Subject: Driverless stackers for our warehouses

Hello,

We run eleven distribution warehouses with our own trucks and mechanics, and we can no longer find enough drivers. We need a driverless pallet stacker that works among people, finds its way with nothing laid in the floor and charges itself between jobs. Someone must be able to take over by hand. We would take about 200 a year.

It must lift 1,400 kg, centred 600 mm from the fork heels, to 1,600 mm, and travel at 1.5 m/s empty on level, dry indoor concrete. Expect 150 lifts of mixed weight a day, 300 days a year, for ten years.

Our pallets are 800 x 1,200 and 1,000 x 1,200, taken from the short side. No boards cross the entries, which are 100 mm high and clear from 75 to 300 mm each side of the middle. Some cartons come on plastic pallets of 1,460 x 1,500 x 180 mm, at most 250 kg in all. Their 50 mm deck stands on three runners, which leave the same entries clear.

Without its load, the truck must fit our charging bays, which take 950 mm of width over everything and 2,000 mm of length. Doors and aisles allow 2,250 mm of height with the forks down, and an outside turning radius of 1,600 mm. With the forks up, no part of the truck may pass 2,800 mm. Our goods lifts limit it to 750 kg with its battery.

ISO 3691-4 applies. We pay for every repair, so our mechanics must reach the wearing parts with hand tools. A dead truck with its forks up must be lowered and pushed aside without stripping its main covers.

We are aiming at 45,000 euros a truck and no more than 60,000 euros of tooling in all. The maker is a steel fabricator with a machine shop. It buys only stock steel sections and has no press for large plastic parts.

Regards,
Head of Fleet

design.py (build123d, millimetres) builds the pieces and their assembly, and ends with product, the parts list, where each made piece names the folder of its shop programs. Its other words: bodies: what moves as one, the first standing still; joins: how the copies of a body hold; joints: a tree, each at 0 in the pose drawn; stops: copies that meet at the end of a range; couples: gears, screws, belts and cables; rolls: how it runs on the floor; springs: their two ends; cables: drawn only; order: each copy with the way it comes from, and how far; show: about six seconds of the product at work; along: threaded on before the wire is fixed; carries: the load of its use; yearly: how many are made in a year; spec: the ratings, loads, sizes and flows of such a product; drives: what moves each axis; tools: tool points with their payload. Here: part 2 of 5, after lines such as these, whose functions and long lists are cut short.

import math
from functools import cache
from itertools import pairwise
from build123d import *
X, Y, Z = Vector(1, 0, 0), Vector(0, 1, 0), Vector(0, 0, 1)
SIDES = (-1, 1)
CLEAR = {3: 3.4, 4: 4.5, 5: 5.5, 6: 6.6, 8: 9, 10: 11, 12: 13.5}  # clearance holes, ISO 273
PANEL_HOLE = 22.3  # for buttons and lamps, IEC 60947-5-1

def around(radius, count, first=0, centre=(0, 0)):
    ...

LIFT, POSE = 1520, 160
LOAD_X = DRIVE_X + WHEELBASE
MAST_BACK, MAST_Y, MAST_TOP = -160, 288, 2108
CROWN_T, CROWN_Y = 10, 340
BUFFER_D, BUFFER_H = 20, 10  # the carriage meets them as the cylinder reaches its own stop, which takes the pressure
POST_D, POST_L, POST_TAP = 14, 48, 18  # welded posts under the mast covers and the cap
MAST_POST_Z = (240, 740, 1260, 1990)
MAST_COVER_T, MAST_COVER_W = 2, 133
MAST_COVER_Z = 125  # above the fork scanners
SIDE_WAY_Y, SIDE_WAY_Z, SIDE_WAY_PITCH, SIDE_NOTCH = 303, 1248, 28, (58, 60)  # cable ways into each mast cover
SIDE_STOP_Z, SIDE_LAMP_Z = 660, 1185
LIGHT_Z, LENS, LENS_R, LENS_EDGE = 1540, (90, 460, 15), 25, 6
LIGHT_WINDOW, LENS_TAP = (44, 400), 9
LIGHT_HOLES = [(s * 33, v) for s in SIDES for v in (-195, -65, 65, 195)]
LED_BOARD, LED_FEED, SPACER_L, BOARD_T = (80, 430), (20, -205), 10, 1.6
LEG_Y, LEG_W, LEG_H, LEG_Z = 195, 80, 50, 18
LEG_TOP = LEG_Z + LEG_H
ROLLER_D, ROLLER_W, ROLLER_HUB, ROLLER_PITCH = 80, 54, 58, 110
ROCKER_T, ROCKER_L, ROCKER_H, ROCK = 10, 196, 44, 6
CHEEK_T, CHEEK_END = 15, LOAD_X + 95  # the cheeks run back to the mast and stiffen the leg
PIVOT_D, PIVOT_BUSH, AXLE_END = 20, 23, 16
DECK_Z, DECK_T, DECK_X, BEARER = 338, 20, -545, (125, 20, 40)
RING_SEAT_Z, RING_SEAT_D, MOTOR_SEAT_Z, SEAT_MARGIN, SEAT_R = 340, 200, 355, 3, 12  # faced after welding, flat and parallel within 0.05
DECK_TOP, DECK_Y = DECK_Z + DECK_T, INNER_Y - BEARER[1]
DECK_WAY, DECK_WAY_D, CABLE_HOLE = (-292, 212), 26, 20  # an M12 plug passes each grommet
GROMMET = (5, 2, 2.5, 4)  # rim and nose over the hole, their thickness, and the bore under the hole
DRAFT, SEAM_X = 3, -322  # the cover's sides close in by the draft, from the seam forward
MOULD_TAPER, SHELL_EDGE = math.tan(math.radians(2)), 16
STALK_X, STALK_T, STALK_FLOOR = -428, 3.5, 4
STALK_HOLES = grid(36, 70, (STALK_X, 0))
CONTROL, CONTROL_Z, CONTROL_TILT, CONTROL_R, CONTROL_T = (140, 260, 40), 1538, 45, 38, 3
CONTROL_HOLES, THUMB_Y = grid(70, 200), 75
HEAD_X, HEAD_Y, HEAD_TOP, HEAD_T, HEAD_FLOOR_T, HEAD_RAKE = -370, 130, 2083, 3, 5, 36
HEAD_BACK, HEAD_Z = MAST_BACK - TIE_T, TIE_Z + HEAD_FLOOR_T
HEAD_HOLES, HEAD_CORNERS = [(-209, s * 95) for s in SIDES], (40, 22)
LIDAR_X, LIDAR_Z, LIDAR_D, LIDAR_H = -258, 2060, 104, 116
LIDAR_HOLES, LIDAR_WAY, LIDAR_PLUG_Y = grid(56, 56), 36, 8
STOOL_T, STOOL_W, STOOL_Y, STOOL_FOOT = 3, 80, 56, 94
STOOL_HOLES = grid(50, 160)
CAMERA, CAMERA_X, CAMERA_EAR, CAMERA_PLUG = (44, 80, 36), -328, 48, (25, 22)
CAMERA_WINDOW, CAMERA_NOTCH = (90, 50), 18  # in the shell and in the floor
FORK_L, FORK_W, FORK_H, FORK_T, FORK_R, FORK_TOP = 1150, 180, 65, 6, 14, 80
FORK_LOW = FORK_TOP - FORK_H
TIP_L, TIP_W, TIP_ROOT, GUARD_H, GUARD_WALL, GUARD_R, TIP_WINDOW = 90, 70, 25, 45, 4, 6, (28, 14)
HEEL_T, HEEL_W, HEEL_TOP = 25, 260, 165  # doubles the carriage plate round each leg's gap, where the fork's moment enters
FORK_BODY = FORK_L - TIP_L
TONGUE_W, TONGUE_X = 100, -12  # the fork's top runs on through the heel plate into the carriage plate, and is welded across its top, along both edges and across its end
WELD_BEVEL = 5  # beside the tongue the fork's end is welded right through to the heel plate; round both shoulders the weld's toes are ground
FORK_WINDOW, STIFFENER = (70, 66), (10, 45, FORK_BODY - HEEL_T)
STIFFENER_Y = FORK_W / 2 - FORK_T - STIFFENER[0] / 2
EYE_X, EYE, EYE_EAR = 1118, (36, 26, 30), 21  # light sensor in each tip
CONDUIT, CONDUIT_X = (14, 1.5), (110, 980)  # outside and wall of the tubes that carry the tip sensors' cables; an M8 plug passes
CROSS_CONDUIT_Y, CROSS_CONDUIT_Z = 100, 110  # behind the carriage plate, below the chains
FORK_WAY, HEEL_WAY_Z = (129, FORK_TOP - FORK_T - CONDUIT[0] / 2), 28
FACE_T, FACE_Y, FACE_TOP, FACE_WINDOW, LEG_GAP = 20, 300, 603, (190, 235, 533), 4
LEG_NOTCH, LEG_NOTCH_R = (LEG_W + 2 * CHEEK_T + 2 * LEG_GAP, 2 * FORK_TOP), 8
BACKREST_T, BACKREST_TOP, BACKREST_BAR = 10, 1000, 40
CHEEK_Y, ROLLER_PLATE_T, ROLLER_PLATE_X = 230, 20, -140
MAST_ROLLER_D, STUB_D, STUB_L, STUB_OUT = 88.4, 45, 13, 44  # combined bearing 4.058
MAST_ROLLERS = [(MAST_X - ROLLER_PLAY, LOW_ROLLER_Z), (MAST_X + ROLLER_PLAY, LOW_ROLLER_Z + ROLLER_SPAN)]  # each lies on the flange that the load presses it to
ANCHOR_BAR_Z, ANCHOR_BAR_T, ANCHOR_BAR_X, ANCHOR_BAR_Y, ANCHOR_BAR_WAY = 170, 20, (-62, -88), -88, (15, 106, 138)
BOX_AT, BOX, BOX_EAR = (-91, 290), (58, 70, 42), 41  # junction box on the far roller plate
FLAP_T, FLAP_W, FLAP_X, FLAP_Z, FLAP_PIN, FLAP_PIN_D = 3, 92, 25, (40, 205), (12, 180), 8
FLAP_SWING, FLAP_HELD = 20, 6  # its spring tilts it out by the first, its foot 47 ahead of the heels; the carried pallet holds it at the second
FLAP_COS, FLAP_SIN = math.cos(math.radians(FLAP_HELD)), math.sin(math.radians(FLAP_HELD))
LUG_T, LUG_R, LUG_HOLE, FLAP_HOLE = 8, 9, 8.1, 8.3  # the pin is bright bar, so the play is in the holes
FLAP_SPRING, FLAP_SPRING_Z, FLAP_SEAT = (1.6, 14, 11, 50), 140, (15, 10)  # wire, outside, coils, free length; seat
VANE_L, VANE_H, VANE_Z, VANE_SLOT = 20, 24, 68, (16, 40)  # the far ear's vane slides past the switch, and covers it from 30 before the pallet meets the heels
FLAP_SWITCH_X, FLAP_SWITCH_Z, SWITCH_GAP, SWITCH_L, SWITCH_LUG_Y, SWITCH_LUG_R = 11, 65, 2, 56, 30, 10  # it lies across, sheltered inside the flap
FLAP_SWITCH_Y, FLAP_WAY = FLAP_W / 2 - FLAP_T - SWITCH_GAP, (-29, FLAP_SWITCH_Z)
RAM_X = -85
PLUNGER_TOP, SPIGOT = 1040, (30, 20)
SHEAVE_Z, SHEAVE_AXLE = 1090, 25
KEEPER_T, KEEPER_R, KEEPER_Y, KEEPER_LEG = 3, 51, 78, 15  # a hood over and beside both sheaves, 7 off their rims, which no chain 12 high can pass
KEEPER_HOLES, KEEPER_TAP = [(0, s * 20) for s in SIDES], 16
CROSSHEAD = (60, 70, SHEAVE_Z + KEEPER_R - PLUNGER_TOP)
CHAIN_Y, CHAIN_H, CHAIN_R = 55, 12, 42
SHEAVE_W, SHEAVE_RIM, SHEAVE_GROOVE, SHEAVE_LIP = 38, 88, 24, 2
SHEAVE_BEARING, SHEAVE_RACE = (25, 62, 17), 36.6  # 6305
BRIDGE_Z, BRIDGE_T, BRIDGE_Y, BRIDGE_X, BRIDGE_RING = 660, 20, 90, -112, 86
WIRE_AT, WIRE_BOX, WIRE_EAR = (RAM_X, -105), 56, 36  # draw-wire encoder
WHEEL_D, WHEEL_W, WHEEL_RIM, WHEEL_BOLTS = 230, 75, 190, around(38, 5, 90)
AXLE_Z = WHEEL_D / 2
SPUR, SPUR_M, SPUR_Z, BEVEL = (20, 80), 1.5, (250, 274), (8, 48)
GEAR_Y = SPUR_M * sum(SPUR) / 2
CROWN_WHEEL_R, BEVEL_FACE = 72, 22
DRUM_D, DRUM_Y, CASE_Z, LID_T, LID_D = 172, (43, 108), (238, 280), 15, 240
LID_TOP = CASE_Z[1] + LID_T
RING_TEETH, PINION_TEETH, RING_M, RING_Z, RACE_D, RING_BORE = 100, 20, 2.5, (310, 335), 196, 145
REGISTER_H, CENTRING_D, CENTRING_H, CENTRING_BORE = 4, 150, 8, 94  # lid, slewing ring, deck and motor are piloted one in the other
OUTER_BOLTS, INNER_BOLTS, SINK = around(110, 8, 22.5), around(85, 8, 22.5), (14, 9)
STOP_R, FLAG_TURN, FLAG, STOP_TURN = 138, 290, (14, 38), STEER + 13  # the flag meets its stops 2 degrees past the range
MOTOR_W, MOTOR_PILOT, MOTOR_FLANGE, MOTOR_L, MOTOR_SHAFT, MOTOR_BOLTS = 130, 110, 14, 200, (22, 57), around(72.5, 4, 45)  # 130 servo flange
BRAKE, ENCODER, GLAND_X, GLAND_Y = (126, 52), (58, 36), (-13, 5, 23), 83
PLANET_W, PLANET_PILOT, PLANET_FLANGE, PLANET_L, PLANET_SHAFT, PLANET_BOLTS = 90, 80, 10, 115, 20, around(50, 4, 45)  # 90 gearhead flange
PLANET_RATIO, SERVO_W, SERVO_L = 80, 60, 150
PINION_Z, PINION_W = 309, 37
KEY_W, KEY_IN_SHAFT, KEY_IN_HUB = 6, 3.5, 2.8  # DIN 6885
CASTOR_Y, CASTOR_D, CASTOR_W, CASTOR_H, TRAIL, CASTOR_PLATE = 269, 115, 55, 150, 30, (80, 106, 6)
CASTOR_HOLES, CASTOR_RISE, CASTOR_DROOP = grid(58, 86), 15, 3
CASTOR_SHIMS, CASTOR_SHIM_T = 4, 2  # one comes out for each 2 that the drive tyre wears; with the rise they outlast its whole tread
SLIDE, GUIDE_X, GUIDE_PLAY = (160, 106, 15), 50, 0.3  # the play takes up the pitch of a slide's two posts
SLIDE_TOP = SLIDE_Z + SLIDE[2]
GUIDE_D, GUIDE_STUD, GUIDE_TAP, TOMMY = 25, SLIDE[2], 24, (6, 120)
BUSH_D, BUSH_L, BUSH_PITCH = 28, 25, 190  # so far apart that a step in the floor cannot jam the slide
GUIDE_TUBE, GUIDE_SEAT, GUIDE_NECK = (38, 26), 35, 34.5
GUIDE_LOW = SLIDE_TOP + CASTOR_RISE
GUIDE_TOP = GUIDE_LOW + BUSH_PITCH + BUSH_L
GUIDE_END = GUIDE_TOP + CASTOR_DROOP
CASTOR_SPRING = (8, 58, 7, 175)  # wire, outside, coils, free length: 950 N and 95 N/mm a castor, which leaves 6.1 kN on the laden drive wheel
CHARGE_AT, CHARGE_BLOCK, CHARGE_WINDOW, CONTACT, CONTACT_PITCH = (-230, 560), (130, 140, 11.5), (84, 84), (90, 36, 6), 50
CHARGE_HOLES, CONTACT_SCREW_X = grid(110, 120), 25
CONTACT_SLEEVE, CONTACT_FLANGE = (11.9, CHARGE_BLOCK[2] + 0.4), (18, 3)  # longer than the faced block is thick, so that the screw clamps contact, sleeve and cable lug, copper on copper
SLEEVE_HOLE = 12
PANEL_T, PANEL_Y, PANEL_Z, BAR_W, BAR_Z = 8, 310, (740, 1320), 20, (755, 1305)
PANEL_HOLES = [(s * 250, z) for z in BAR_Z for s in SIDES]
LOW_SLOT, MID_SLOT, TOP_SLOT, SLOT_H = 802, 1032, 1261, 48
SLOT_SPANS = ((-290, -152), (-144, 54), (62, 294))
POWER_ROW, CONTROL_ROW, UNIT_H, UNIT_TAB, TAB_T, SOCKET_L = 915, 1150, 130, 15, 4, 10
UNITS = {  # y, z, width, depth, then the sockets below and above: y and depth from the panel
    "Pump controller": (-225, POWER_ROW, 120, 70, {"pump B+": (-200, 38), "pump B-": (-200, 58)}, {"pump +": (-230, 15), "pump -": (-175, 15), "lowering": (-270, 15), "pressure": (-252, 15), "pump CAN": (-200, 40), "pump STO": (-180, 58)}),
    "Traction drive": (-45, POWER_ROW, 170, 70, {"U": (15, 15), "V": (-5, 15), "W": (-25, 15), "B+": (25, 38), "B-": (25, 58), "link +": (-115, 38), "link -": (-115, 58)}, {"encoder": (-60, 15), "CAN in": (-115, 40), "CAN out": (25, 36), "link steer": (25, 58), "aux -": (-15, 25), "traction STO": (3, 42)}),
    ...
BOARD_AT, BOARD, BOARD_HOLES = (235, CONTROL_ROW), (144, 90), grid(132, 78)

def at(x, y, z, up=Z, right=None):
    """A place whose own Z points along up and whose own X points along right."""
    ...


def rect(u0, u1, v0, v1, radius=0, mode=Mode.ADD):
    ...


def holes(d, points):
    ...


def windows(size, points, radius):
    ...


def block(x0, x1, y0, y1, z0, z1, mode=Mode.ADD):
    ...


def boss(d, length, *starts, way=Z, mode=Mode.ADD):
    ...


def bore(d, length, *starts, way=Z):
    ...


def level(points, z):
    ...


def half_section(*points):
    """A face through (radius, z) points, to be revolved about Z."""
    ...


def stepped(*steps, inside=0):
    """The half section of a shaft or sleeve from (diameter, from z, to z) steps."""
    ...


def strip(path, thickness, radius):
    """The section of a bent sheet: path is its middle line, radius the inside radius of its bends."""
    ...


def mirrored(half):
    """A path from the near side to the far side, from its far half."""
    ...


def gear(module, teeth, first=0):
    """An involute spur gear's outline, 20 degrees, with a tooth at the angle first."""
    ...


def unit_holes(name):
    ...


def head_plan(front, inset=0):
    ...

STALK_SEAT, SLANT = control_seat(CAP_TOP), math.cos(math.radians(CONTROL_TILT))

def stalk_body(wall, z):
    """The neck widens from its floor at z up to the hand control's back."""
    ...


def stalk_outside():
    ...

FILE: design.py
def stalk_room():
    with BuildPart() as room:
        add(stalk_body(STALK_T, STALK_FLOOR))
        boss(CLEAR[6], STALK_FLOOR, *[(x - STALK_X, y, 0) for x, y in STALK_HOLES])
        boss(PANEL_HOLE, STALK_FLOOR, (0, 0, 0))
    return room.part


def make_control_stalk():
    with BuildPart() as stalk:
        add(stalk_outside())
        add(stalk_room(), mode=Mode.SUBTRACT)
        with BuildSketch(STALK_SEAT):
            with Locations(*CONTROL_HOLES):
                Circle(CLEAR[4] / 2)
        extrude(amount=-STALK_T, mode=Mode.SUBTRACT)
    return stalk.part


def control_body(wall):
    length, width, high = CONTROL
    with BuildPart() as body:
        for z in (0, high - wall):
            inset = wall + z * MOULD_TAPER
            with BuildSketch(Plane.XY.offset(z)):
                RectangleRounded(length - 2 * inset, width - 2 * inset, CONTROL_R - inset)
        loft(ruled=True)
        fillet(body.edges().group_by(Axis.Z)[-1], SHELL_EDGE - wall)
    return body.part


def control_room():
    high = CONTROL[2] - CONTROL_T
    post = half_section((2.5, 0), (4.5, 0), (5, high - 1.5), (5.4, high - 0.4), (6.5, high), (1.9, high), (2.2, 10), (2.4, 10))  # takes a threaded insert, melted in
    with BuildPart() as room:
        add(control_body(CONTROL_T))
        with Locations(*CONTROL_HOLES):
            add(Solid.revolve(post.face(), 360, Axis.Z), mode=Mode.SUBTRACT)
        boss(PANEL_HOLE, CONTROL_T, *[(0, k * THUMB_Y, high) for k in (-1, 0, 1)])
    return room.part


def make_hand_control():
    with BuildPart() as shell:
        add(control_body(0))
        add(control_room(), mode=Mode.SUBTRACT)
    return shell.part


HEAD_H = HEAD_TOP - HEAD_Z


def head_body(wall):
    with BuildPart() as body:
        loft([Pos(0, 0, z) * head_plan(HEAD_X + HEAD_RAKE * z / HEAD_H, wall + z * MOULD_TAPER).face() for z in (0, HEAD_H - wall)], ruled=True)
        fillet(body.edges().group_by(Axis.Z)[-1], SHELL_EDGE - wall)
    return body.part


def head_room():
    with BuildPart() as room:
        add(head_body(HEAD_T))
        boss(LIDAR_D + 4, HEAD_T, (LIDAR_X, 0, HEAD_H - HEAD_T))
        boss(CLEAR[6], HEAD_T, *level(HEAD_HOLES, HEAD_H - HEAD_T))
        with BuildSketch(Plane.YZ.offset(CAMERA_X)) as window:  # for the camera
            Trapezoid(*CAMERA_WINDOW, 90 - DRAFT, align=(Align.CENTER, Align.MIN))
            fillet(window.vertices().group_by(Axis.Y)[-1], 4)
        extrude(amount=HEAD_X - CAMERA_X - 5)
    return room.part


def make_head_shell():
    with BuildPart() as shell:
        add(head_body(0))
        add(head_room(), mode=Mode.SUBTRACT)
    return shell.part


STOOL_H = LIDAR_Z - HEAD_Z
STOOL_PATH = [(v, u) for u, v in mirrored([(STOOL_H - STOOL_T / 2, STOOL_Y), (STOOL_T / 2, STOOL_Y), (STOOL_T / 2, STOOL_FOOT)])]


def make_scanner_stool():
    with BuildPart() as stool:
        extrude(strip(STOOL_PATH, STOOL_T, STOOL_T), STOOL_W / 2, both=True)
        bore(CLEAR[5], STOOL_H, *[(v, 0, u) for u, v in STOOL_HOLES + LIDAR_HOLES], way=Y)
        bore(LIDAR_WAY, STOOL_H, (0, 0, 0), way=Y)
    return stool.part


MAST_COVER_DEEP = POST_L + MAST_COVER_T - 1
MAST_COVER_PATH = [(v, u) for u, v in mirrored([(MAST_COVER_T / 2, (MAST_COVER_W - MAST_COVER_T) / 2), (MAST_COVER_DEEP, (MAST_COVER_W - MAST_COVER_T) / 2)])]


def make_near_mast_cover():
    with BuildPart() as cover:
        extrude(strip(MAST_COVER_PATH, MAST_COVER_T, MAST_COVER_T), MAST_TOP - 1 - MAST_COVER_Z, dir=Z)
        with BuildSketch(Plane.XZ.shift_origin((0, 0, -MAST_COVER_Z))):
            with Locations(*[(0, z) for z in MAST_POST_Z]):
                Circle(CLEAR[6] / 2)
            with Locations((0, SIDE_STOP_Z), (0, SIDE_LAMP_Z)):
                Circle(PANEL_HOLE / 2)
            with Locations((0, LIGHT_Z)):
                RectangleRounded(*LIGHT_WINDOW, 10)
                with Locations(*LIGHT_HOLES):
                    Circle(CLEAR[3] / 2)
        extrude(amount=-MAST_COVER_T, mode=Mode.SUBTRACT)
        with BuildSketch(Plane.YZ):  # cable notch toward the bulkhead
            with Locations((MAST_COVER_DEEP, SIDE_WAY_Z - MAST_COVER_Z)):
                RectangleRounded(*SIDE_NOTCH, 6)
        extrude(amount=-MAST_COVER_W, mode=Mode.SUBTRACT)
    return cover.part


def make_far_mast_cover():
    with BuildPart() as cover:
        add(mirror(make_near_mast_cover(), Plane.XZ, mode=Mode.PRIVATE))
    return cover.part


def make_light_lens():
    with BuildPart() as lens:
        with BuildSketch():
            RectangleRounded(*LENS[:2], LENS_R)
        extrude(amount=LENS[2])
        fillet(lens.edges().group_by(Axis.Z)[-1], LENS_EDGE)
        bore(3, LENS_TAP, *level(LIGHT_HOLES, 0))
    return lens.part


# ======== Carriage: one weldment

FORK_PATH = [(v, u) for u, v in mirrored([(-FORK_T / 2, (FORK_W - FORK_T) / 2), (-FORK_H, (FORK_W - FORK_T) / 2)])]


def make_fork(bevelled=True):
    with BuildPart() as fork:
        extrude(Pos(0, 0, HEEL_T) * strip(FORK_PATH, FORK_T, FORK_R), FORK_BODY - HEEL_T, dir=Z)
        if bevelled:
            chamfer(fork.edges().filter_by(GeomType.CIRCLE).group_by(Axis.Z)[0].sort_by(SortBy.RADIUS)[-2:], WELD_BEVEL)
        block(-TONGUE_W / 2, TONGUE_W / 2, -FORK_T, 0, TONGUE_X, HEEL_T + WELD_BEVEL)
        with BuildSketch(Plane.XZ):  # the load rollers show through the lowered fork
            with Locations(*[(0, LOAD_X + s * ROLLER_PITCH / 2) for s in SIDES]):
                RectangleRounded(FORK_WINDOW[1], FORK_WINDOW[0], 8)
        extrude(amount=FORK_T, mode=Mode.SUBTRACT)
    return fork.part


def make_fork_stiffener():
    with BuildPart() as stiffener:
        with BuildSketch(Plane.YZ):
            Rectangle(*STIFFENER[:2])
        extrude(amount=STIFFENER[2])
    return stiffener.part


def conduit(length):
    outside, wall = CONDUIT
    with BuildPart() as tube:
        revolve(stepped((outside, 0, length), inside=outside - 2 * wall), Axis.Z)
    return tube.part


def make_fork_conduit():
    return conduit(CONDUIT_X[1] - CONDUIT_X[0])


def make_cross_conduit():
    return conduit(2 * CROSS_CONDUIT_Y)


def leg_notch(y, side):
    """The gap for a leg at y; its inner wall is set back at the foot, where the stress is low, for the tip sensor's cable."""
    windows(LEG_NOTCH, [(y, 0)], LEG_NOTCH_R)
    rect(y, y + side * (FORK_WAY[0] - CONDUIT[0] / 2 - LEG_Y), 0, HEEL_WAY_Z + CONDUIT[0] / 2, CONDUIT[0] / 2, Mode.SUBTRACT)


def make_heel_plate():
    with BuildPart() as heel:
        with BuildSketch() as flat:
            rect(-HEEL_W / 2, HEEL_W / 2, FORK_LOW, HEEL_TOP)
            fillet(flat.vertices().group_by(Axis.Y)[-1], 20)
            leg_notch(0, 1)
        extrude(amount=HEEL_T)
    return heel.part


EYE_TAPS = [(EYE_X - FORK_BODY, s * EYE_EAR) for s in SIDES]


def make_tip_plate():
    with BuildPart() as plate:
        with BuildSketch() as flat:
            Polygon(*mirrored([(TIP_L, TIP_W / 2), (TIP_ROOT, FORK_W / 2), (0, FORK_W / 2)]), align=None)
            fillet(flat.vertices().group_by(Axis.X)[-1], 14)
            holes(4, EYE_TAPS)
        extrude(amount=FORK_T, dir=Z)
    return plate.part


TIP_PATH = mirrored([(TIP_L - 5, TIP_W / 2 - 3), (TIP_ROOT, STIFFENER_Y), (0, STIFFENER_Y)])  # its ends are welded to the stiffeners and carry the tip


def make_tip_guard():
    with BuildPart() as guard:
        extrude(strip(TIP_PATH, GUARD_WALL, GUARD_R), GUARD_H, dir=Z)
        with BuildSketch(Plane.YZ):
            with Locations((0, GUARD_H - EYE[2] / 2 - 4)):
                RectangleRounded(*TIP_WINDOW, 5)
        extrude(amount=TIP_L, mode=Mode.SUBTRACT)
    return guard.part


def make_carriage_plate():
    with BuildPart() as plate:
        with BuildSketch() as flat:
            rect(-FACE_Y, FACE_Y, FORK_LOW, FACE_TOP)
            rect(-LEG_Y - HEEL_W / 2, LEG_Y + HEEL_W / 2, FORK_LOW, HEEL_TOP)
            fillet([v for v in flat.vertices() if abs(v.Y - HEEL_TOP) < 1 and abs(v.X) > FACE_Y + 1], 20)
            rect(-FACE_WINDOW[0], FACE_WINDOW[0], *FACE_WINDOW[1:], 20, Mode.SUBTRACT)
            for s in SIDES:
                leg_notch(s * LEG_Y, s)
            windows(VANE_SLOT, [((FLAP_W - FLAP_T) / 2, VANE_Z)], 6)
            holes(CABLE_HOLE, [FLAP_WAY])
        extrude(amount=FACE_T)
        bore(*FLAP_SEAT, (0, FLAP_SPRING_Z, FACE_T), way=-Z)
    return plate.part


def make_backrest():
    bay = (2 * FACE_Y - BACKREST_BAR) / 3
    with BuildPart() as backrest:
        with BuildSketch() as flat:
            rect(-FACE_Y, FACE_Y, 0, BACKREST_TOP - FACE_TOP)
            fillet(flat.vertices().group_by(Axis.Y)[-1], BACKREST_BAR)
            windows((bay - BACKREST_BAR, BACKREST_TOP - FACE_TOP - 2 * BACKREST_BAR), [(k * bay, (BACKREST_TOP - FACE_TOP) / 2) for k in (-1, 0, 1)], 15)
        extrude(amount=BACKREST_T)
    return backrest.part


BOX_TAPS = [(BOX_AT[0] + s * BOX_EAR, BOX_AT[1]) for s in SIDES]


def make_roller_plate():
    with BuildPart() as plate:
        with BuildSketch() as flat:
            rect(ROLLER_PLATE_X, -FACE_T, LEG_TOP, MAST_TOP - LIFT - BUFFER_H)  # stands on the leg when lowered
            fillet(flat.vertices().group_by(Axis.X)[0], 20)
            holes(STUB_D, MAST_ROLLERS)
            holes(5, BOX_TAPS)
        extrude(amount=ROLLER_PLATE_T)
    return plate.part


WIRE_EYE = (WIRE_AT[0] + 15, WIRE_AT[1])


def make_anchor_bar():
    half = CHEEK_Y - ROLLER_PLATE_T
    with BuildPart() as bar:
        with BuildSketch():
            rect(ANCHOR_BAR_X[0], -FACE_T, -half, half)
            rect(ANCHOR_BAR_X[1], -FACE_T, -half, ANCHOR_BAR_Y)
            holes(BRIDGE_RING + 8, [(RAM_X, 0)])
            holes(CLEAR[12], [(RAM_X + CHAIN_R, s * CHAIN_Y) for s in SIDES])
            rect(-FACE_T - ANCHOR_BAR_WAY[0], 0, *ANCHOR_BAR_WAY[1:], 6, Mode.SUBTRACT)  # cable way
            holes(5, [WIRE_EYE])
        extrude(amount=ANCHOR_BAR_T)
    return bar.part


def eye_lug(reach, radius, hole):
    with BuildPart() as lug:
        with BuildSketch():
            rect(-reach, 0, -radius, radius)
            Circle(radius)
            holes(hole, [(0, 0)])
        extrude(amount=LUG_T)
    return lug.part


def make_flap_lug():
    return eye_lug(FLAP_PIN[0], LUG_R, LUG_HOLE)


def make_switch_lug():
    return eye_lug(FLAP_SWITCH_X, SWITCH_LUG_R, 12)


FLAP_PATH = mirrored([(FLAP_X - FLAP_T / 2, (FLAP_W - FLAP_T) / 2), (0, (FLAP_W - FLAP_T) / 2)])
FLAP_STUD = (FLAP_X, 0, FLAP_SPRING_Z - FLAP_Z[0])  # a screw and its nut locate the spring's end


def make_pallet_flap():
    high, pivot, vane = (z - FLAP_Z[0] for z in (FLAP_Z[1], FLAP_PIN[1], VANE_Z))
    swing = math.radians(FLAP_SWING)
    relief = FLAP_PIN[0] - (FLAP_PIN[0] - (high - pivot) * math.sin(swing)) / math.cos(swing)
    with BuildPart() as flap:
        extrude(strip(FLAP_PATH, FLAP_T, FLAP_T), high, dir=Z)
        with BuildSketch(Plane.XZ):  # the ears' top corners stop the spring, their edges below the pin stop the pallet
            Polygon((0, pivot), (relief, high), (0, high), align=None)
        extrude(amount=FLAP_W, both=True, mode=Mode.SUBTRACT)
        block(-VANE_L, 0, FLAP_W / 2 - FLAP_T, FLAP_W / 2, vane - VANE_H / 2, vane + VANE_H / 2)
        bore(FLAP_HOLE, FLAP_W, (FLAP_PIN[0], -FLAP_W / 2, pivot), way=Y)
        with Locations(at(*FLAP_STUD, X)):
            CounterSinkHole(CLEAR[4] / 2, SUNK[4] / 2, counter_sink_angle=90)
    return flap.part


def pin_profile(d, grip, size):
    """Half of a pin from its middle outward, as (radius, z): a DIN 471 groove beyond the grip, and a chamfered end."""
    groove, slot = CIRCLIP[size][:2]
    end = grip / 2 + slot + 4
    return [(d / 2, grip / 2), (groove / 2, grip / 2), (groove / 2, grip / 2 + slot), (d / 2, grip / 2 + slot), (d / 2, end - 1), (d / 2 - 1, end), (0, end)]


def grooved_pin(d, grip, size):
    half = pin_profile(d, grip, size)
    with BuildPart() as pin:
        revolve(half_section(*mirrored(half)), Axis.Z)
    return pin.part


LUG_Y = FLAP_W / 2 + 0.5
FLAP_PIN_SIZE = (FLAP_PIN_D, 2 * (LUG_Y + LUG_T) + 1, FLAP_PIN_D)


def make_flap_pin():
    return grooved_pin(*FLAP_PIN_SIZE)


def coil(wire, outside, length):
    with BuildPart() as spring:
        revolve(stepped((outside, 0, length), inside=outside - 2 * wire), Axis.Z)
    return spring.part


FLAP_SPRING_X = FLAP_PIN[0] + (FLAP_X - FLAP_T - FLAP_PIN[0] + (FLAP_PIN[1] - FLAP_SPRING_Z - FLAP_SPRING[1] / 2) * FLAP_SIN) / FLAP_COS
FLAP_SPRING_L = FLAP_SPRING_X + FLAP_SEAT[1]


def make_flap_spring():
    return coil(*FLAP_SPRING[:2], FLAP_SPRING_L)


# ======== Lift

AXLE_UP, SOCKET_DEEP = SHEAVE_Z - PLUNGER_TOP, SPIGOT[1] + 2


def make_crosshead():
    with BuildPart() as head:
        with BuildSketch():
            Rectangle(*CROSSHEAD[:2])
        extrude(amount=CROSSHEAD[2])
        bore(SPIGOT[0], SOCKET_DEEP, (0, 0, 0))
        bore(SHEAVE_AXLE, CROSSHEAD[1], (0, -CROSSHEAD[1] / 2, AXLE_UP), way=Y)
        bore(8, CROSSHEAD[0] / 2, (0, 0, AXLE_UP), (0, 0, SPIGOT[1] / 2), way=X)
        bore(6, KEEPER_TAP, *level(KEEPER_HOLES, CROSSHEAD[2]), way=-Z)
    return head.part


KEEPER_PATH = [(v, u) for u, v in mirrored([(up, KEEPER_R + KEEPER_T / 2) for up in (KEEPER_R + KEEPER_T / 2, -KEEPER_LEG)])]


def make_chain_keeper():
    with BuildPart() as keeper:
        extrude(strip(KEEPER_PATH, KEEPER_T, KEEPER_T), KEEPER_Y, both=True)
        bore(CLEAR[6], KEEPER_T, *[(u, KEEPER_R, v) for u, v in KEEPER_HOLES], way=Y)
    return keeper.part


BEARING_Y = CHAIN_Y - SHEAVE_BEARING[2]
SHEAVE_AXLE_SIZE = (SHEAVE_AXLE - 0.02, 2 * (CHAIN_Y + SHEAVE_BEARING[2]), SHEAVE_AXLE)


def make_sheave_axle():
    return grooved_pin(*SHEAVE_AXLE_SIZE)


SHEAVE_TREAD, SHEAVE_BORE = 2 * CHAIN_R - CHAIN_H, SHEAVE_BEARING[1] - 6
SHEAVE_SEAT = SHEAVE_BEARING[1] - 0.01  # M7: the outer rings turn under the load


def make_sheave():
    flange, seat = (SHEAVE_W - SHEAVE_GROOVE) / 2, SHEAVE_SEAT / 2
    with BuildPart() as sheave:
        revolve(stepped((SHEAVE_RIM, 0, flange), (SHEAVE_TREAD, flange, SHEAVE_W - flange), (SHEAVE_RIM, SHEAVE_W - flange, SHEAVE_W), inside=SHEAVE_BORE), Axis.Z)
        revolve(half_section((0, SHEAVE_LIP), (seat, SHEAVE_LIP), (seat, SHEAVE_W - 1), (seat + 1, SHEAVE_W), (0, SHEAVE_W)), Axis.Z, mode=Mode.SUBTRACT)
    return sheave.part


# ======== Wheels and steering

ROCKER_AXLES = [(s * ROLLER_PITCH / 2, 0) for s in SIDES]


def make_rocker_plate():
    with BuildPart() as plate:
        with BuildSketch() as flat:
            rect(-ROCKER_L / 2, (ROLLER_PITCH + ROCKER_H) / 2, -ROCKER_H / 2, ROCKER_H / 2)
            fillet(flat.vertices().group_by(Axis.X)[-1], 18)
            holes(PIVOT_BUSH, [(0, 0)])
            holes(AXLE_END, ROCKER_AXLES)
        extrude(amount=ROCKER_T)
    return plate.part


AXLE_HALF = ROLLER_HUB / 2 + ROCKER_T - 0.5
AXLE_PROFILE = [(PIVOT_D / 2 - 0.01, ROLLER_HUB / 2), (AXLE_END / 2 + 0.02, ROLLER_HUB / 2), (AXLE_END / 2 + 0.02, AXLE_HALF - 1), (AXLE_END / 2 - 0.5, AXLE_HALF), (0, AXLE_HALF)]  # the ends are pressed in, 0.04 tight


def make_roller_axle():
    with BuildPart() as axle:
        revolve(half_section(*mirrored(AXLE_PROFILE)), Axis.Z)
    return axle.part


PIVOT_SIZE = (PIVOT_D - 0.05, LEG_W + 2 * CHEEK_T + 1.5, PIVOT_D)


def make_pivot_pin():
    return grooved_pin(*PIVOT_SIZE)


def make_castor_shim():
    with BuildPart() as shim:
        with BuildSketch():
            RectangleRounded(*CASTOR_PLATE[:2], 8)
            holes(CLEAR[8], CASTOR_HOLES)
        extrude(amount=CASTOR_SHIM_T)
    return shim.part


def make_castor_slide():
    with BuildPart() as slide:
        with BuildSketch():
            RectangleRounded(*SLIDE[:2], 12)
            holes(8, CASTOR_HOLES)
            holes(12, [(s * GUIDE_X, 0) for s in SIDES])
        extrude(amount=SLIDE[2])
    return slide.part


GUIDE_L, GUIDE_R, GUIDE_RELIEF = GUIDE_END - SLIDE_TOP, (GUIDE_D - GUIDE_PLAY) / 2, (9.4, 3)


def make_castor_post():
    neck, wide = GUIDE_RELIEF
    with BuildPart() as post:
        revolve(half_section((0, GUIDE_L), (GUIDE_R - 1, GUIDE_L), (GUIDE_R, GUIDE_L - 1), (GUIDE_R, 0), (neck / 2, 0), (neck / 2, -wide), (6, -wide), (6, 1 - GUIDE_STUD), (5, -GUIDE_STUD), (0, -GUIDE_STUD)), Axis.Z)
        bore(10, GUIDE_TAP, (0, 0, GUIDE_L), way=-Z)
        bore(TOMMY[0], GUIDE_D, (-GUIDE_D / 2, 0, TOMMY[1]), way=X)  # for a tommy bar
    return post.part


SLEEVE_OUTSIDE = [  # 0.05 tight in the deck, with a shoulder under it
    (GUIDE_NECK / 2 - 0.5, GUIDE_TOP), (GUIDE_NECK / 2, GUIDE_TOP - 0.5), (GUIDE_NECK / 2, DECK_TOP + 1),
    (GUIDE_SEAT / 2 + 0.025, DECK_TOP), (GUIDE_SEAT / 2 + 0.025, DECK_Z), (GUIDE_TUBE[0] / 2, DECK_Z),
]


def bush_seat(end, inward):
    return [(BUSH_D / 2 + 0.5, end), (BUSH_D / 2, end + 0.5 * inward), (BUSH_D / 2, end + BUSH_L * inward), (GUIDE_TUBE[1] / 2, end + BUSH_L * inward)]


def make_castor_sleeve():
    with BuildPart() as sleeve:
        revolve(half_section(*SLEEVE_OUTSIDE, (GUIDE_TUBE[0] / 2, GUIDE_LOW), *bush_seat(GUIDE_LOW, 1), *bush_seat(GUIDE_TOP, -1)[::-1]), Axis.Z)
    return sleeve.part


CASTOR_SPRING_L = DECK_Z - SLIDE_TOP


def make_castor_spring():
    return coil(*CASTOR_SPRING[:2], CASTOR_SPRING_L)


CENTRING_SEAT, CENTRING_PILOT = MOTOR_PILOT / 2 + 0.04, CENTRING_D / 2 - 0.02  # 0.08 tight in the deck's motor bore, 0.04 free in the slewing ring's recess, which shuts it in
CENTRING_OUTSIDE = [(CENTRING_SEAT - 0.5, CENTRING_H), (CENTRING_SEAT, CENTRING_H - 0.5), (CENTRING_SEAT, 0), (CENTRING_PILOT, 0), (CENTRING_PILOT, 1 - CENTRING_H), (CENTRING_PILOT - 1, -CENTRING_H)]


def make_centring_ring():
    with BuildPart() as ring:
        revolve(half_section((CENTRING_BORE / 2, CENTRING_H), *CENTRING_OUTSIDE, (CENTRING_BORE / 2, -CENTRING_H)), Axis.Z)
    return ring.part


def keyway(d, z0, z1):
    block(0, d / 2 + KEY_IN_HUB, -KEY_W / 2, KEY_W / 2, z0, z1, Mode.SUBTRACT)


def make_steering_pinion():
    with BuildPart() as pinion:
        extrude(gear(RING_M, PINION_TEETH), PINION_W, dir=Z)
        bore(PLANET_SHAFT, PINION_W, (0, 0, 0))
        keyway(PLANET_SHAFT, 0, PINION_W)
    return pinion.part


# ======== Electrics

BOARD_TAPS = [(BOARD_AT[0] + u, BOARD_AT[1] + v) for u, v in BOARD_HOLES]

UNIT_TAPS = [point for name in UNITS for point in unit_holes(name)]


def make_electrical_panel():
    with BuildPart() as panel:
        with BuildSketch():
            rect(-PANEL_Y, PANEL_Y, *PANEL_Z, 10)
            for z in (LOW_SLOT, MID_SLOT, TOP_SLOT):
                for span in SLOT_SPANS:
                    rect(*span, z - SLOT_H / 2, z + SLOT_H / 2, 6, Mode.SUBTRACT)
            holes(CLEAR[6], PANEL_HOLES)
            holes(5, UNIT_TAPS)
            holes(3, BOARD_TAPS)
        extrude(amount=PANEL_T)
    return panel.part


CONTACT_HOLES = [(a * CONTACT_SCREW_X, b * CONTACT_PITCH / 2) for b in SIDES for a in SIDES]


def make_charge_block():
    with BuildPart() as insulator:
        with BuildSketch():
            RectangleRounded(*CHARGE_BLOCK[:2], 10)
            holes(CLEAR[5], CHARGE_HOLES)
            holes(SLEEVE_HOLE, CONTACT_HOLES)
        extrude(amount=CHARGE_BLOCK[2])
    return insulator.part


def make_charge_contact():
    with BuildPart() as contact:
        with BuildSketch():
            RectangleRounded(*CONTACT[:2], 6)
        extrude(amount=CONTACT[2])
        with Locations(*[(s * CONTACT_SCREW_X, 0, CONTACT[2]) for s in SIDES]):
            CounterSinkHole(CLEAR[6] / 2, SUNK[6] / 2, counter_sink_angle=90)
    return contact.part


def make_contact_sleeve():
    (d, length), (flange, thick) = CONTACT_SLEEVE, CONTACT_FLANGE
    with BuildPart() as sleeve:
        revolve(stepped((flange, -length - thick, -length), (d, -length, 0), inside=CLEAR[6]), Axis.Z)
    return sleeve.part


def bare_board(size, points):
    with BuildPart() as board:
        with BuildSketch():
            Rectangle(*size)
            holes(3.2, points)
        extrude(amount=BOARD_T)
    return board.part


def make_output_board():
    return bare_board(BOARD, BOARD_HOLES)


def make_led_board():
    return bare_board(LED_BOARD, LIGHT_HOLES)


# ======== Standard parts

CAP_HEAD = {3: 5.5, 4: 7, 5: 8.5, 6: 10, 8: 13, 10: 16, 12: 18}  # ISO 4762
BUTTON_HEAD = {4: 7.6, 5: 9.5, 6: 10.5}  # ISO 7380
SUNK = {4: 8.96, 6: 13.44, 12: 26.88}  # ISO 10642
NUT = {4: (7, 3.2), 6: (10, 5.2), 12: (18, 10.8)}  # ISO 4032
SWITCH_NUT = (17, 4)  # IEC 60947-5-2, M12 x 1
CIRCLIP = {  # DIN 471: groove and its width; the ring's width and thickness; its lugs' height, width, gap and holes
    8: (7.6, 0.9, 1.5, 0.8, 3.2, 2.4, 1.8, 1.2),
    20: (19, 1.3, 2.6, 1.2, 4, 4, 3.6, 2),
    25: (23.9, 1.3, 3, 1.2, 4.4, 4, 4.2, 2),
}


def hexagon(flats, z0, z1, mode=Mode.ADD):
    with BuildSketch(Plane.XY.offset(z0)) as section:
        RegularPolygon(flats / 2, 6, major_radius=False)
    extrude(section.sketch, z1 - z0, mode=mode)


@cache
def make_screw(standard, d, length):
    shank = [(0, -length), (0.4 * d, -length), (d / 2, 0.1 * d - length)]
    with BuildPart() as screw:
        if standard == "ISO4762":
            top, r = d, CAP_HEAD[d] / 2
            revolve(half_section(*shank, (d / 2, 0), (r, 0), (r, 0.9 * d), (r - 0.1 * d, d), (0, d)), Axis.Z)
        elif standard == "ISO7380":
            top, r = 0.55 * d, BUTTON_HEAD[d] / 2
            with BuildSketch(Plane.XZ):
                with BuildLine():
                    Polyline((0.4 * d, top), (0, top), *shank, (d / 2, 0), (r, 0), (r, 0.08 * d))
                    RadiusArc((r, 0.08 * d), (0.4 * d, top), -d)
                make_face()
            revolve(axis=Axis.Z)
        elif standard == "ISO10642":
            top = 0
            revolve(half_section(*shank, (d / 2, (d - SUNK[d]) / 2), (SUNK[d] / 2, 0), (0, 0)), Axis.Z)
        else:
            top = 0
            revolve(half_section(*shank, (d / 2, 0), (0, 0)), Axis.Z)
        hexagon({"ISO4762": 0.78, "ISO4026": 0.5}.get(standard, 0.62) * d, top - 0.42 * d, top, Mode.SUBTRACT)
    return screw.part


def make_nut(d, size=None):
    flats, high = size or NUT[d]
    with BuildPart() as nut:
        hexagon(flats, 0, high)
        bore(d, high, (0, 0, 0))
    return nut.part


def make_ring(inside, outside, width):
    with BuildPart() as ring:
        revolve(stepped((outside, 0, width), inside=inside), Axis.Z)
    return ring.part


def make_bearing(inside, outside, width):
    third = (outside - inside) / 3
    with BuildPart() as bearing:
        revolve(stepped((outside, 0, width), inside=inside + 0.06), Axis.Z)
        for z in (0, width - 1):
            revolve(stepped((outside - third, z, z + 1), inside=inside + third), Axis.Z, mode=Mode.SUBTRACT)
    return bearing.part


def make_lip_seal(shaft, seat, width):
    """DIN 3760 A, as it is when free: the lip is 1 under the shaft's size, the rim 0.3 over the seat's."""
    lip, heel, rim = shaft / 2 - 0.5, shaft / 2 + 1.5, seat / 2 + 0.15
    with BuildPart() as seal:
        revolve(half_section((heel, 0), (rim, 0), (rim, width), (rim - 2, width), (rim - 2, 2.5), (heel + 2, 2.5), (heel + 1, width - 1), (heel - 1, width - 1), (lip, width - 2.5), (heel - 0.5, 3)), Axis.Z)
    return seal.part


def make_grommet(hole, sheet):
    rim, nose, lip, under = GROMMET
    with BuildPart() as grommet:
        revolve(stepped((hole + rim, -lip, 0), (hole, 0, sheet), (hole + nose, sheet, sheet + lip), inside=hole - under), Axis.Z)
        fillet(grommet.edges().group_by(Axis.Z)[0], 1)
        chamfer(grommet.edges().group_by(Axis.Z)[-1].sort_by(SortBy.RADIUS)[-1], 1.5)
    return grommet.part


def make_circlip(size):
    groove, _, wide, thick, lug, lug_w, gap, eye = CIRCLIP[size]
    inner, across = groove / 2, (gap + lug_w) / 2
    down = math.sqrt((inner + lug - eye) ** 2 - across**2)
    with BuildPart() as clip:
        with BuildSketch() as flat:
            with Locations((0, 0.2 * wide)):
                Circle(inner + 0.8 * wide)
            with Locations(*[(s * across, -0.6 * inner) for s in SIDES]):
                Rectangle(lug_w, inner + lug, align=(Align.CENTER, Align.MAX))
            Circle(inner + lug, mode=Mode.INTERSECT)
            holes(groove, [(0, 0)])
            Rectangle(gap, inner + 2 * lug, align=(Align.CENTER, Align.MAX), mode=Mode.SUBTRACT)
            fillet(flat.vertices(), 0.15 * wide)
            holes(eye, [(s * across, -down) for s in SIDES])
        extrude(amount=thick)
    return clip.part


def make_buffer():
    with BuildPart() as buffer:
        revolve(stepped((BUFFER_D, -BUFFER_H, 0), (6, 0, CROWN_T)), Axis.Z)
    return buffer.part


def make_insert():
    with BuildPart() as insert:
        revolve(stepped((5, -8, 0), inside=4), Axis.Z)
    return insert.part


def make_key(length):
    with BuildPart() as key:
        with BuildSketch():
            SlotOverall(length, KEY_W)
        extrude(amount=KEY_W)
        chamfer(key.faces().sort_by(Axis.Z)[0].edges() + key.faces().sort_by(Axis.Z)[-1].edges(), 0.3)
    return key.part


def key_floor(d, z):
    return at(d / 2 - KEY_IN_SHAFT, 0, z, X, Z)


def key_seat(d, z, length):
    with BuildSketch(key_floor(d, z)) as seat:
        SlotOverall(length, KEY_W)
    extrude(seat.sketch, KEY_W, mode=Mode.SUBTRACT)


# ======== Drive unit, bought; all about the steering axis, with z from the floor

SEAL_Y, SEAL_W, WHEEL_BEARING_Y, COVER_BEARING_Y, FLANGE_Y = -6, 10, 9, 90, (-22, -10)
BEVEL_BEARING_Z, INPUT_BEARING_Z, SLEEVE_TOP = (204, 275), 296, 335
LOWER_BEVEL_BEARING, UPPER_BEVEL_BEARING = (20, 47, 15.25), (20, 42, 15)  # taper rollers 30204 and 32004, face to face
MOTOR_KEY, MOTOR_KEY_Z = 28, 318
PINION_KEY, PINION_KEY_Z = 32, PINION_Z + PINION_W / 2


def case_plan(wall):
    with BuildSketch() as outline:
        Circle(24 + wall)
        with Locations((0, GEAR_Y)):
            Circle(SPUR_M * SPUR[1] / 2 + 3 + wall)
        rect(-24 - wall, 24 + wall, 0, GEAR_Y)
    return outline.sketch


def make_gear_housing():
    with BuildPart() as housing:
        boss(DRUM_D, DRUM_Y[1] - DRUM_Y[0], (0, DRUM_Y[0], AXLE_Z), way=Y)
        boss(90, DRUM_Y[0] - SEAL_Y, (0, SEAL_Y, AXLE_Z), way=Y)  # the neck reaches into the wheel
        boss(62, CASE_Z[0] - AXLE_Z, (0, GEAR_Y, AXLE_Z))
        for s in SIDES:  # ribs
            block(s * 28, s * 52, GEAR_Y - 6, GEAR_Y + 6, AXLE_Z, CASE_Z[0])
        extrude(Pos(0, 0, CASE_Z[0]) * case_plan(8), CASE_Z[1] - CASE_Z[0], dir=Z)
        extrude(Pos(0, 0, CASE_Z[0] + 8) * case_plan(0), CASE_Z[1] - CASE_Z[0], dir=Z, mode=Mode.SUBTRACT)
        bore(2 * CROWN_WHEEL_R + 10, DRUM_D, (0, DRUM_Y[0] + 8, AXLE_Z), way=Y)
        bore(72, SEAL_W, (0, SEAL_Y, AXLE_Z), way=Y)
        bore(62, DRUM_D, (0, SEAL_Y, AXLE_Z), way=Y)  # the shoulder between seal and bearing takes the thrust toward the wheel
        bore(72, DRUM_D, (0, WHEEL_BEARING_Y, AXLE_Z), way=Y)
        bore(40, CASE_Z[1] - AXLE_Z, (0, GEAR_Y, AXLE_Z))
        bore(LOWER_BEVEL_BEARING[1], CASE_Z[1] - BEVEL_BEARING_Z[0], (0, GEAR_Y, BEVEL_BEARING_Z[0]))
    return housing.part


def make_gear_cover():
    deep = DRUM_Y[1] - COVER_BEARING_Y
    with BuildPart() as cover:
        revolve(stepped((68, -deep, 0), (DRUM_D, 0, 5)), Axis.Z)
        bore(52, 16.25, (0, 0, -deep))
        bore(40, deep, (0, 0, -deep))
        boss(7, 8, *level(around(DRUM_D / 2 - 5, 8, 22.5), 0))  # screw heads
    return cover.part


def make_gear_lid():
    deep, wide = FLAG
    with BuildPart() as lid:
        with BuildSketch(Plane.XY.offset(CASE_Z[1])):
            Circle(LID_D / 2)
            add(case_plan(8))
            with PolarLocations(STOP_R + deep / 2, 1, FLAG_TURN):
                RectangleRounded(STOP_R / 2, wide, deep / 2, align=(Align.MAX, Align.CENTER))
            holes(8, OUTER_BOLTS)
        extrude(amount=LID_T)
        with BuildSketch(Plane.XY.offset(LID_TOP)):  # flag for the home sensor and the stops
            with PolarLocations(STOP_R, 1, FLAG_TURN):
                SlotOverall(wide, deep, rotation=90)
        extrude(amount=DECK_Z - 4 - LID_TOP)
        boss(78, 20, (0, 0, LID_TOP))
        r, top = RACE_D / 2 + 0.085, LID_TOP + REGISTER_H  # spigot, 0.03 free in the slewing ring's outer ring
        revolve(half_section((r - 8, LID_TOP), (r, LID_TOP), (r, top - 0.5), (r - 0.5, top), (r - 8, top)), Axis.Z)
        bore(44, 2 * LID_T, (0, 0, CASE_Z[1]))
        bore(62, 2 * LID_T, (0, 0, INPUT_BEARING_Z))
        bore(*UPPER_BEVEL_BEARING[1:], (0, GEAR_Y, BEVEL_BEARING_Z[1]))
        bore(36, 12, (0, GEAR_Y, CASE_Z[1]))  # clears the bearing's inner ring and cage
    return lid.part


def make_input_pinion():
    low = MOTOR_SEAT_Z - MOTOR_SHAFT[1] - 2
    with BuildPart() as pinion:
        extrude(Pos(0, 0, SPUR_Z[0]) * gear(SPUR_M, SPUR[0]), SPUR_Z[1] - SPUR_Z[0], dir=Z)
        revolve(stepped((24, SPUR_Z[1], CASE_Z[1] + 4), (41, CASE_Z[1] + 4, INPUT_BEARING_Z), (35, INPUT_BEARING_Z, INPUT_BEARING_Z + 14.05), (41, INPUT_BEARING_Z + 14.05, INPUT_BEARING_Z + 16), (35, INPUT_BEARING_Z + 16, SLEEVE_TOP)), Axis.Z)
        bore(MOTOR_SHAFT[0], SLEEVE_TOP - low, (0, 0, low))
        keyway(MOTOR_SHAFT[0], low, SLEEVE_TOP)
    return pinion.part


CONE = BEVEL[0] / BEVEL[1]


def make_bevel_shaft():
    cone = [(CONE * r - 0.2, AXLE_Z + r) for r in (CROWN_WHEEL_R - BEVEL_FACE, CROWN_WHEEL_R)]
    low, high = BEVEL_BEARING_Z[0] + LOWER_BEVEL_BEARING[2], BEVEL_BEARING_Z[1]
    with BuildPart() as shaft:
        extrude(Pos(0, 0, SPUR_Z[0]) * gear(SPUR_M, SPUR[1], 180 / SPUR[1]), SPUR_Z[1] - SPUR_Z[0], dir=Z)
        revolve(half_section((0, cone[0][1]), *cone, (0, cone[1][1])), Axis.Z)
        revolve(stepped((20, cone[1][1], low), (26, low, high), (20, high, high + UPPER_BEVEL_BEARING[2])), Axis.Z)
    return shaft.part


def make_wheel_shaft():
    inner, back = CROWN_WHEEL_R - BEVEL_FACE, DRUM_Y[0] + 10
    with BuildPart() as shaft:
        revolve(stepped((50, FLANGE_Y[0] - 8, FLANGE_Y[0]), (100, *FLANGE_Y), (35, FLANGE_Y[1], WHEEL_BEARING_Y + 18.25), (44, WHEEL_BEARING_Y + 18.25, back + 12), (32, back + 12, COVER_BEARING_Y), (25, COVER_BEARING_Y, DRUM_Y[1] - 2)), Axis.Z)
        revolve(half_section((0, back), (CROWN_WHEEL_R, back), *[(r, GEAR_Y - CONE * r - 0.2) for r in (CROWN_WHEEL_R, inner)], (inner - 4, back + 7), (0, back + 7)), Axis.Z)
        bore(10, FLANGE_Y[1] - FLANGE_Y[0], *level(WHEEL_BOLTS, FLANGE_Y[0]))
    return shaft.part


WHEEL_DISC = 12


def make_wheel_centre():
    with BuildPart() as centre:
        revolve(stepped((WHEEL_RIM, -WHEEL_W / 2, WHEEL_W / 2), inside=WHEEL_RIM - 26), Axis.Z)
        revolve(stepped((WHEEL_RIM - 10, FLANGE_Y[0] - WHEEL_DISC, FLANGE_Y[0]), inside=50.05), Axis.Z)
        bore(CLEAR[10], WHEEL_DISC, *level(WHEEL_BOLTS, FLANGE_Y[0]), way=-Z)
    return centre.part


def make_tyre(d, rim, width):
    with BuildPart() as tyre:
        revolve(stepped((d, -width / 2, width / 2), inside=rim), Axis.Z)
        fillet(tyre.edges().filter_by(GeomType.CIRCLE).sort_by(SortBy.RADIUS)[-2:], d / 30)
    return tyre.part


def race(gap):
    r, mid = RACE_D / 2 + gap, (LID_TOP + RING_SEAT_Z) / 2
    return half_section((0, LID_TOP + 5 - 50 * gap), (r, LID_TOP + 5 - 50 * gap), (r, mid - 6), (r + 5, mid), (r, mid + 6), (r, RING_SEAT_Z), (0, RING_SEAT_Z))


def make_slewing_inner_ring():
    with BuildPart() as ring:
        revolve(race(0), Axis.Z)
        bore(RING_BORE, RING_SEAT_Z - LID_TOP, (0, 0, LID_TOP))
        bore(CENTRING_D, CENTRING_H + 0.3, (0, 0, RING_SEAT_Z), way=-Z)
        bore(8, 25, *level(INNER_BOLTS, RING_SEAT_Z), way=-Z)
    return ring.part


def make_slewing_outer_ring():
    with BuildPart() as ring:
        extrude(Pos(0, 0, RING_Z[0]) * gear(RING_M, RING_TEETH, 180 / RING_TEETH), RING_Z[1] - RING_Z[0], dir=Z)
        boss(LID_D, RING_Z[0] - LID_TOP, (0, 0, LID_TOP))
        revolve(race(0.1), Axis.Z, mode=Mode.SUBTRACT)
        bore(CLEAR[8], RING_Z[1] - LID_TOP, *level(OUTER_BOLTS, LID_TOP))
        bore(*SINK, *level(OUTER_BOLTS, RING_Z[1]), way=-Z)
    return ring.part


# The motors stand on z = 0
STATOR, MOTOR_BEARING_Z = (116, 72, 40, 165), (4, MOTOR_L - 19)


def make_motor_case():
    with BuildPart() as case:
        with BuildSketch():
            RectangleRounded(MOTOR_W, MOTOR_W, 10)
            holes(CLEAR[8], MOTOR_BOLTS)
        extrude(amount=MOTOR_FLANGE)
        revolve(stepped((MOTOR_PILOT - 0.05, -5, 0), (MOTOR_W - 4, 0, MOTOR_L)), Axis.Z)
        block(GLAND_X[0] - 13, GLAND_X[-1] + 13, MOTOR_W / 4, GLAND_Y + 17, MOTOR_L - 60, MOTOR_L - 10)  # terminal box
        boss(16, 10, *[(x, GLAND_Y, MOTOR_L - 10) for x in GLAND_X])
        revolve(stepped((32, -5, MOTOR_BEARING_Z[0]), (52, MOTOR_BEARING_Z[0], 20), (STATOR[0], 20, MOTOR_BEARING_Z[1]), (52, MOTOR_BEARING_Z[1], MOTOR_L - 4), (32, MOTOR_L - 4, MOTOR_L)), Axis.Z, mode=Mode.SUBTRACT)
    return case.part


def make_motor_stator():
    outside, inside, z0, z1 = STATOR
    with BuildPart() as stator:
        revolve(stepped((outside - 14, z0 - 13, z0), (outside, z0, z1), (outside - 14, z1, z1 + 13), inside=inside), Axis.Z)
        with PolarLocations(inside / 2, 12):
            block(-1, 3, -1.5, 1.5, z0 - 13, z1 + 13, Mode.SUBTRACT)
    return stator.part


def make_motor_rotor():
    d, length = MOTOR_SHAFT
    low, high = MOTOR_BEARING_Z[0] + 15, MOTOR_BEARING_Z[1]
    with BuildPart() as rotor:
        revolve(stepped((d, -length, 0), (25, 0, low), (31, low, STATOR[2]), (STATOR[1] - 2, *STATOR[2:]), (31, STATOR[3], high), (25, high, MOTOR_L - 2), (14, MOTOR_L - 2, MOTOR_L + BRAKE[1]), (8, MOTOR_L + BRAKE[1], MOTOR_L + BRAKE[1] + 24)), Axis.Z)
        key_seat(d, MOTOR_KEY_Z - MOTOR_SEAT_Z, MOTOR_KEY)
    return rotor.part


BRAKE_LEAD, BRAKE_LEVER, BRAKE_PORT = (72, 20, 36), (68, -24), (-46, 0, BRAKE[1] + 36)


def make_brake_magnet():
    with BuildPart() as magnet:
        revolve(stepped((BRAKE[0] - 1, 7.2, 13), (BRAKE[0] - 12, 13, 13.4), (BRAKE[0], 13.4, BRAKE[1]), inside=31), Axis.Z)
        boss(10, BRAKE[1] + 6, *level(around(56, 3, 90), 0))  # screws in their sleeves
        boss(10, 20, BRAKE_LEAD, way=-X)
        boss(26, 24, (*BRAKE_PORT[:2], BRAKE[1]))  # amplifier: the springs give 8 N m; from 15 to 150 bar the lift's pressure on this piston adds another 8
        boss(12, 12, BRAKE_PORT, way=-Z)
        boss(14, 26, (BRAKE_LEVER[0] + 7, BRAKE_LEVER[1], 28), way=-X)
        boss(8, 62, (*BRAKE_LEVER, 28))
        boss(16, 24, (*BRAKE_LEVER, 90))
    return magnet.part


def make_brake_disc():
    with BuildPart() as disc:
        revolve(stepped((97, 0.1, 7.1), (30, 7.1, 20), inside=14), Axis.Z)
    return disc.part


ENCODER_LEADS = [(s * 8, -ENCODER[0] / 2 - 7, 22) for s in SIDES]


def make_encoder_case():
    with BuildPart() as case:
        boss(*ENCODER, (0, 0, 0))
        chamfer(case.edges().group_by(Axis.Z)[-1], 2)
        boss(11, 12, *ENCODER_LEADS, way=Y)
        bore(ENCODER[0] - 8, ENCODER[1] - 8, (0, 0, 0))
    return case.part


def make_encoder_disc():
    with BuildPart() as disc:
        revolve(stepped((14, 6, 18), (ENCODER[0] - 10, 18, 19), inside=8), Axis.Z)
    return disc.part


PLANET_ROOM = (64, 36, 100)
STEERING_BEARING, STEERING_BEARING_Z = (25, 52, 16.25), (1, 20)  # taper rollers 30205, back to back against a rib, for the overhung pinion


def make_steering_gearcase():
    _, seat, width = STEERING_BEARING
    rib = (STEERING_BEARING_Z[0] + width, STEERING_BEARING_Z[1])
    with BuildPart() as case:
        with BuildSketch():
            RectangleRounded(PLANET_W, PLANET_W, 8)
            holes(CLEAR[6], PLANET_BOLTS)
        extrude(amount=PLANET_FLANGE)
        revolve(stepped((PLANET_PILOT - 0.05, -4, 0), (PLANET_PILOT, 0, PLANET_L)), Axis.Z)
        revolve(stepped((32, -4, -1), (seat, -1, rib[0]), (45, *rib), (seat, rib[1], PLANET_ROOM[1]), PLANET_ROOM, (16, PLANET_ROOM[2], PLANET_L)), Axis.Z, mode=Mode.SUBTRACT)
    return case.part


def make_steering_carrier():
    shoulder, room = PINION_Z + PINION_W - MOTOR_SEAT_Z, PLANET_ROOM[0]
    low, high = STEERING_BEARING_Z[0], STEERING_BEARING_Z[1] + STEERING_BEARING[2]
    with BuildPart() as carrier:
        revolve(stepped((PLANET_SHAFT, shoulder - PINION_W + 1, shoulder), (25, shoulder, low - 7), (31, low - 7, low), (25, low, high), (32, high, 38), (room - 6, 38, 46)), Axis.Z)
        boss(room - 6, 6, (0, 0, 68))
        boss(25, 48, *level(around(19, 3), 46))
        bore(16, 6, (0, 0, 68))
        bore(6, 16, (0, 0, shoulder - PINION_W + 1))
        key_seat(PLANET_SHAFT, PINION_KEY_Z - MOTOR_SEAT_Z, PINION_KEY)
    return carrier.part


def make_steering_rotor():
    with BuildPart() as rotor:
        revolve(stepped((12, 76, PLANET_L + 18), (32, PLANET_L + 18, PLANET_L + 100), (12, PLANET_L + 100, PLANET_L + 118)), Axis.Z)
    return rotor.part


SERVO_LEADS = level([(-15, 0), (15, 0), (0, 17)], PLANET_L + SERVO_L + SOCKET_L)


def make_steering_motor():
    with BuildPart() as motor:
        block(-SERVO_W / 2, SERVO_W / 2, -SERVO_W / 2, SERVO_W / 2, PLANET_L, PLANET_L + SERVO_L - 28)
        chamfer(motor.edges().filter_by(Axis.Z), 8)
        boss(SERVO_W - 2, SERVO_L, (0, 0, PLANET_L))  # the absolute encoder's cap
        boss(13, SOCKET_L, *SERVO_LEADS, way=-Z)
        revolve(stepped((12.06, PLANET_L, PLANET_L + 17.9), (34, PLANET_L + 17.9, PLANET_L + 100.1), (12.06, PLANET_L + 100.1, PLANET_L + 120)), Axis.Z, mode=Mode.SUBTRACT)
    return motor.part


def make_proximity_switch():
    """M12 x 1, with its sensing face at z = 0 and a moulded plug at the back."""
    with BuildPart() as switch:
        revolve(stepped((12, 0, 42), (14, 42, SWITCH_L)), Axis.Z)
    return switch.part


# ======== Other bought units

def make_roller_core():
    with BuildPart() as core:
        boss(ROLLER_D - 16, ROLLER_W, (0, 0, -ROLLER_W / 2))
        revolve(stepped((28.7, -ROLLER_W / 2, -12.9), (25, -12.9, 12.9), (28.7, 12.9, ROLLER_W / 2)), Axis.Z, mode=Mode.SUBTRACT)
        for z in (-ROLLER_W / 2, ROLLER_W / 2 - 1):  # the seals of two 6204
            revolve(stepped((41, z, z + 1), inside=31), Axis.Z, mode=Mode.SUBTRACT)
    return core.part


def make_roller_sleeve():
    with BuildPart() as sleeve:
        revolve(stepped((28.6, -ROLLER_HUB / 2, -13), (24, -13, 13), (28.6, 13, ROLLER_HUB / 2), inside=PIVOT_D), Axis.Z)
    return sleeve.part


SWIVEL_Z = CASTOR_H - CASTOR_PLATE[2]
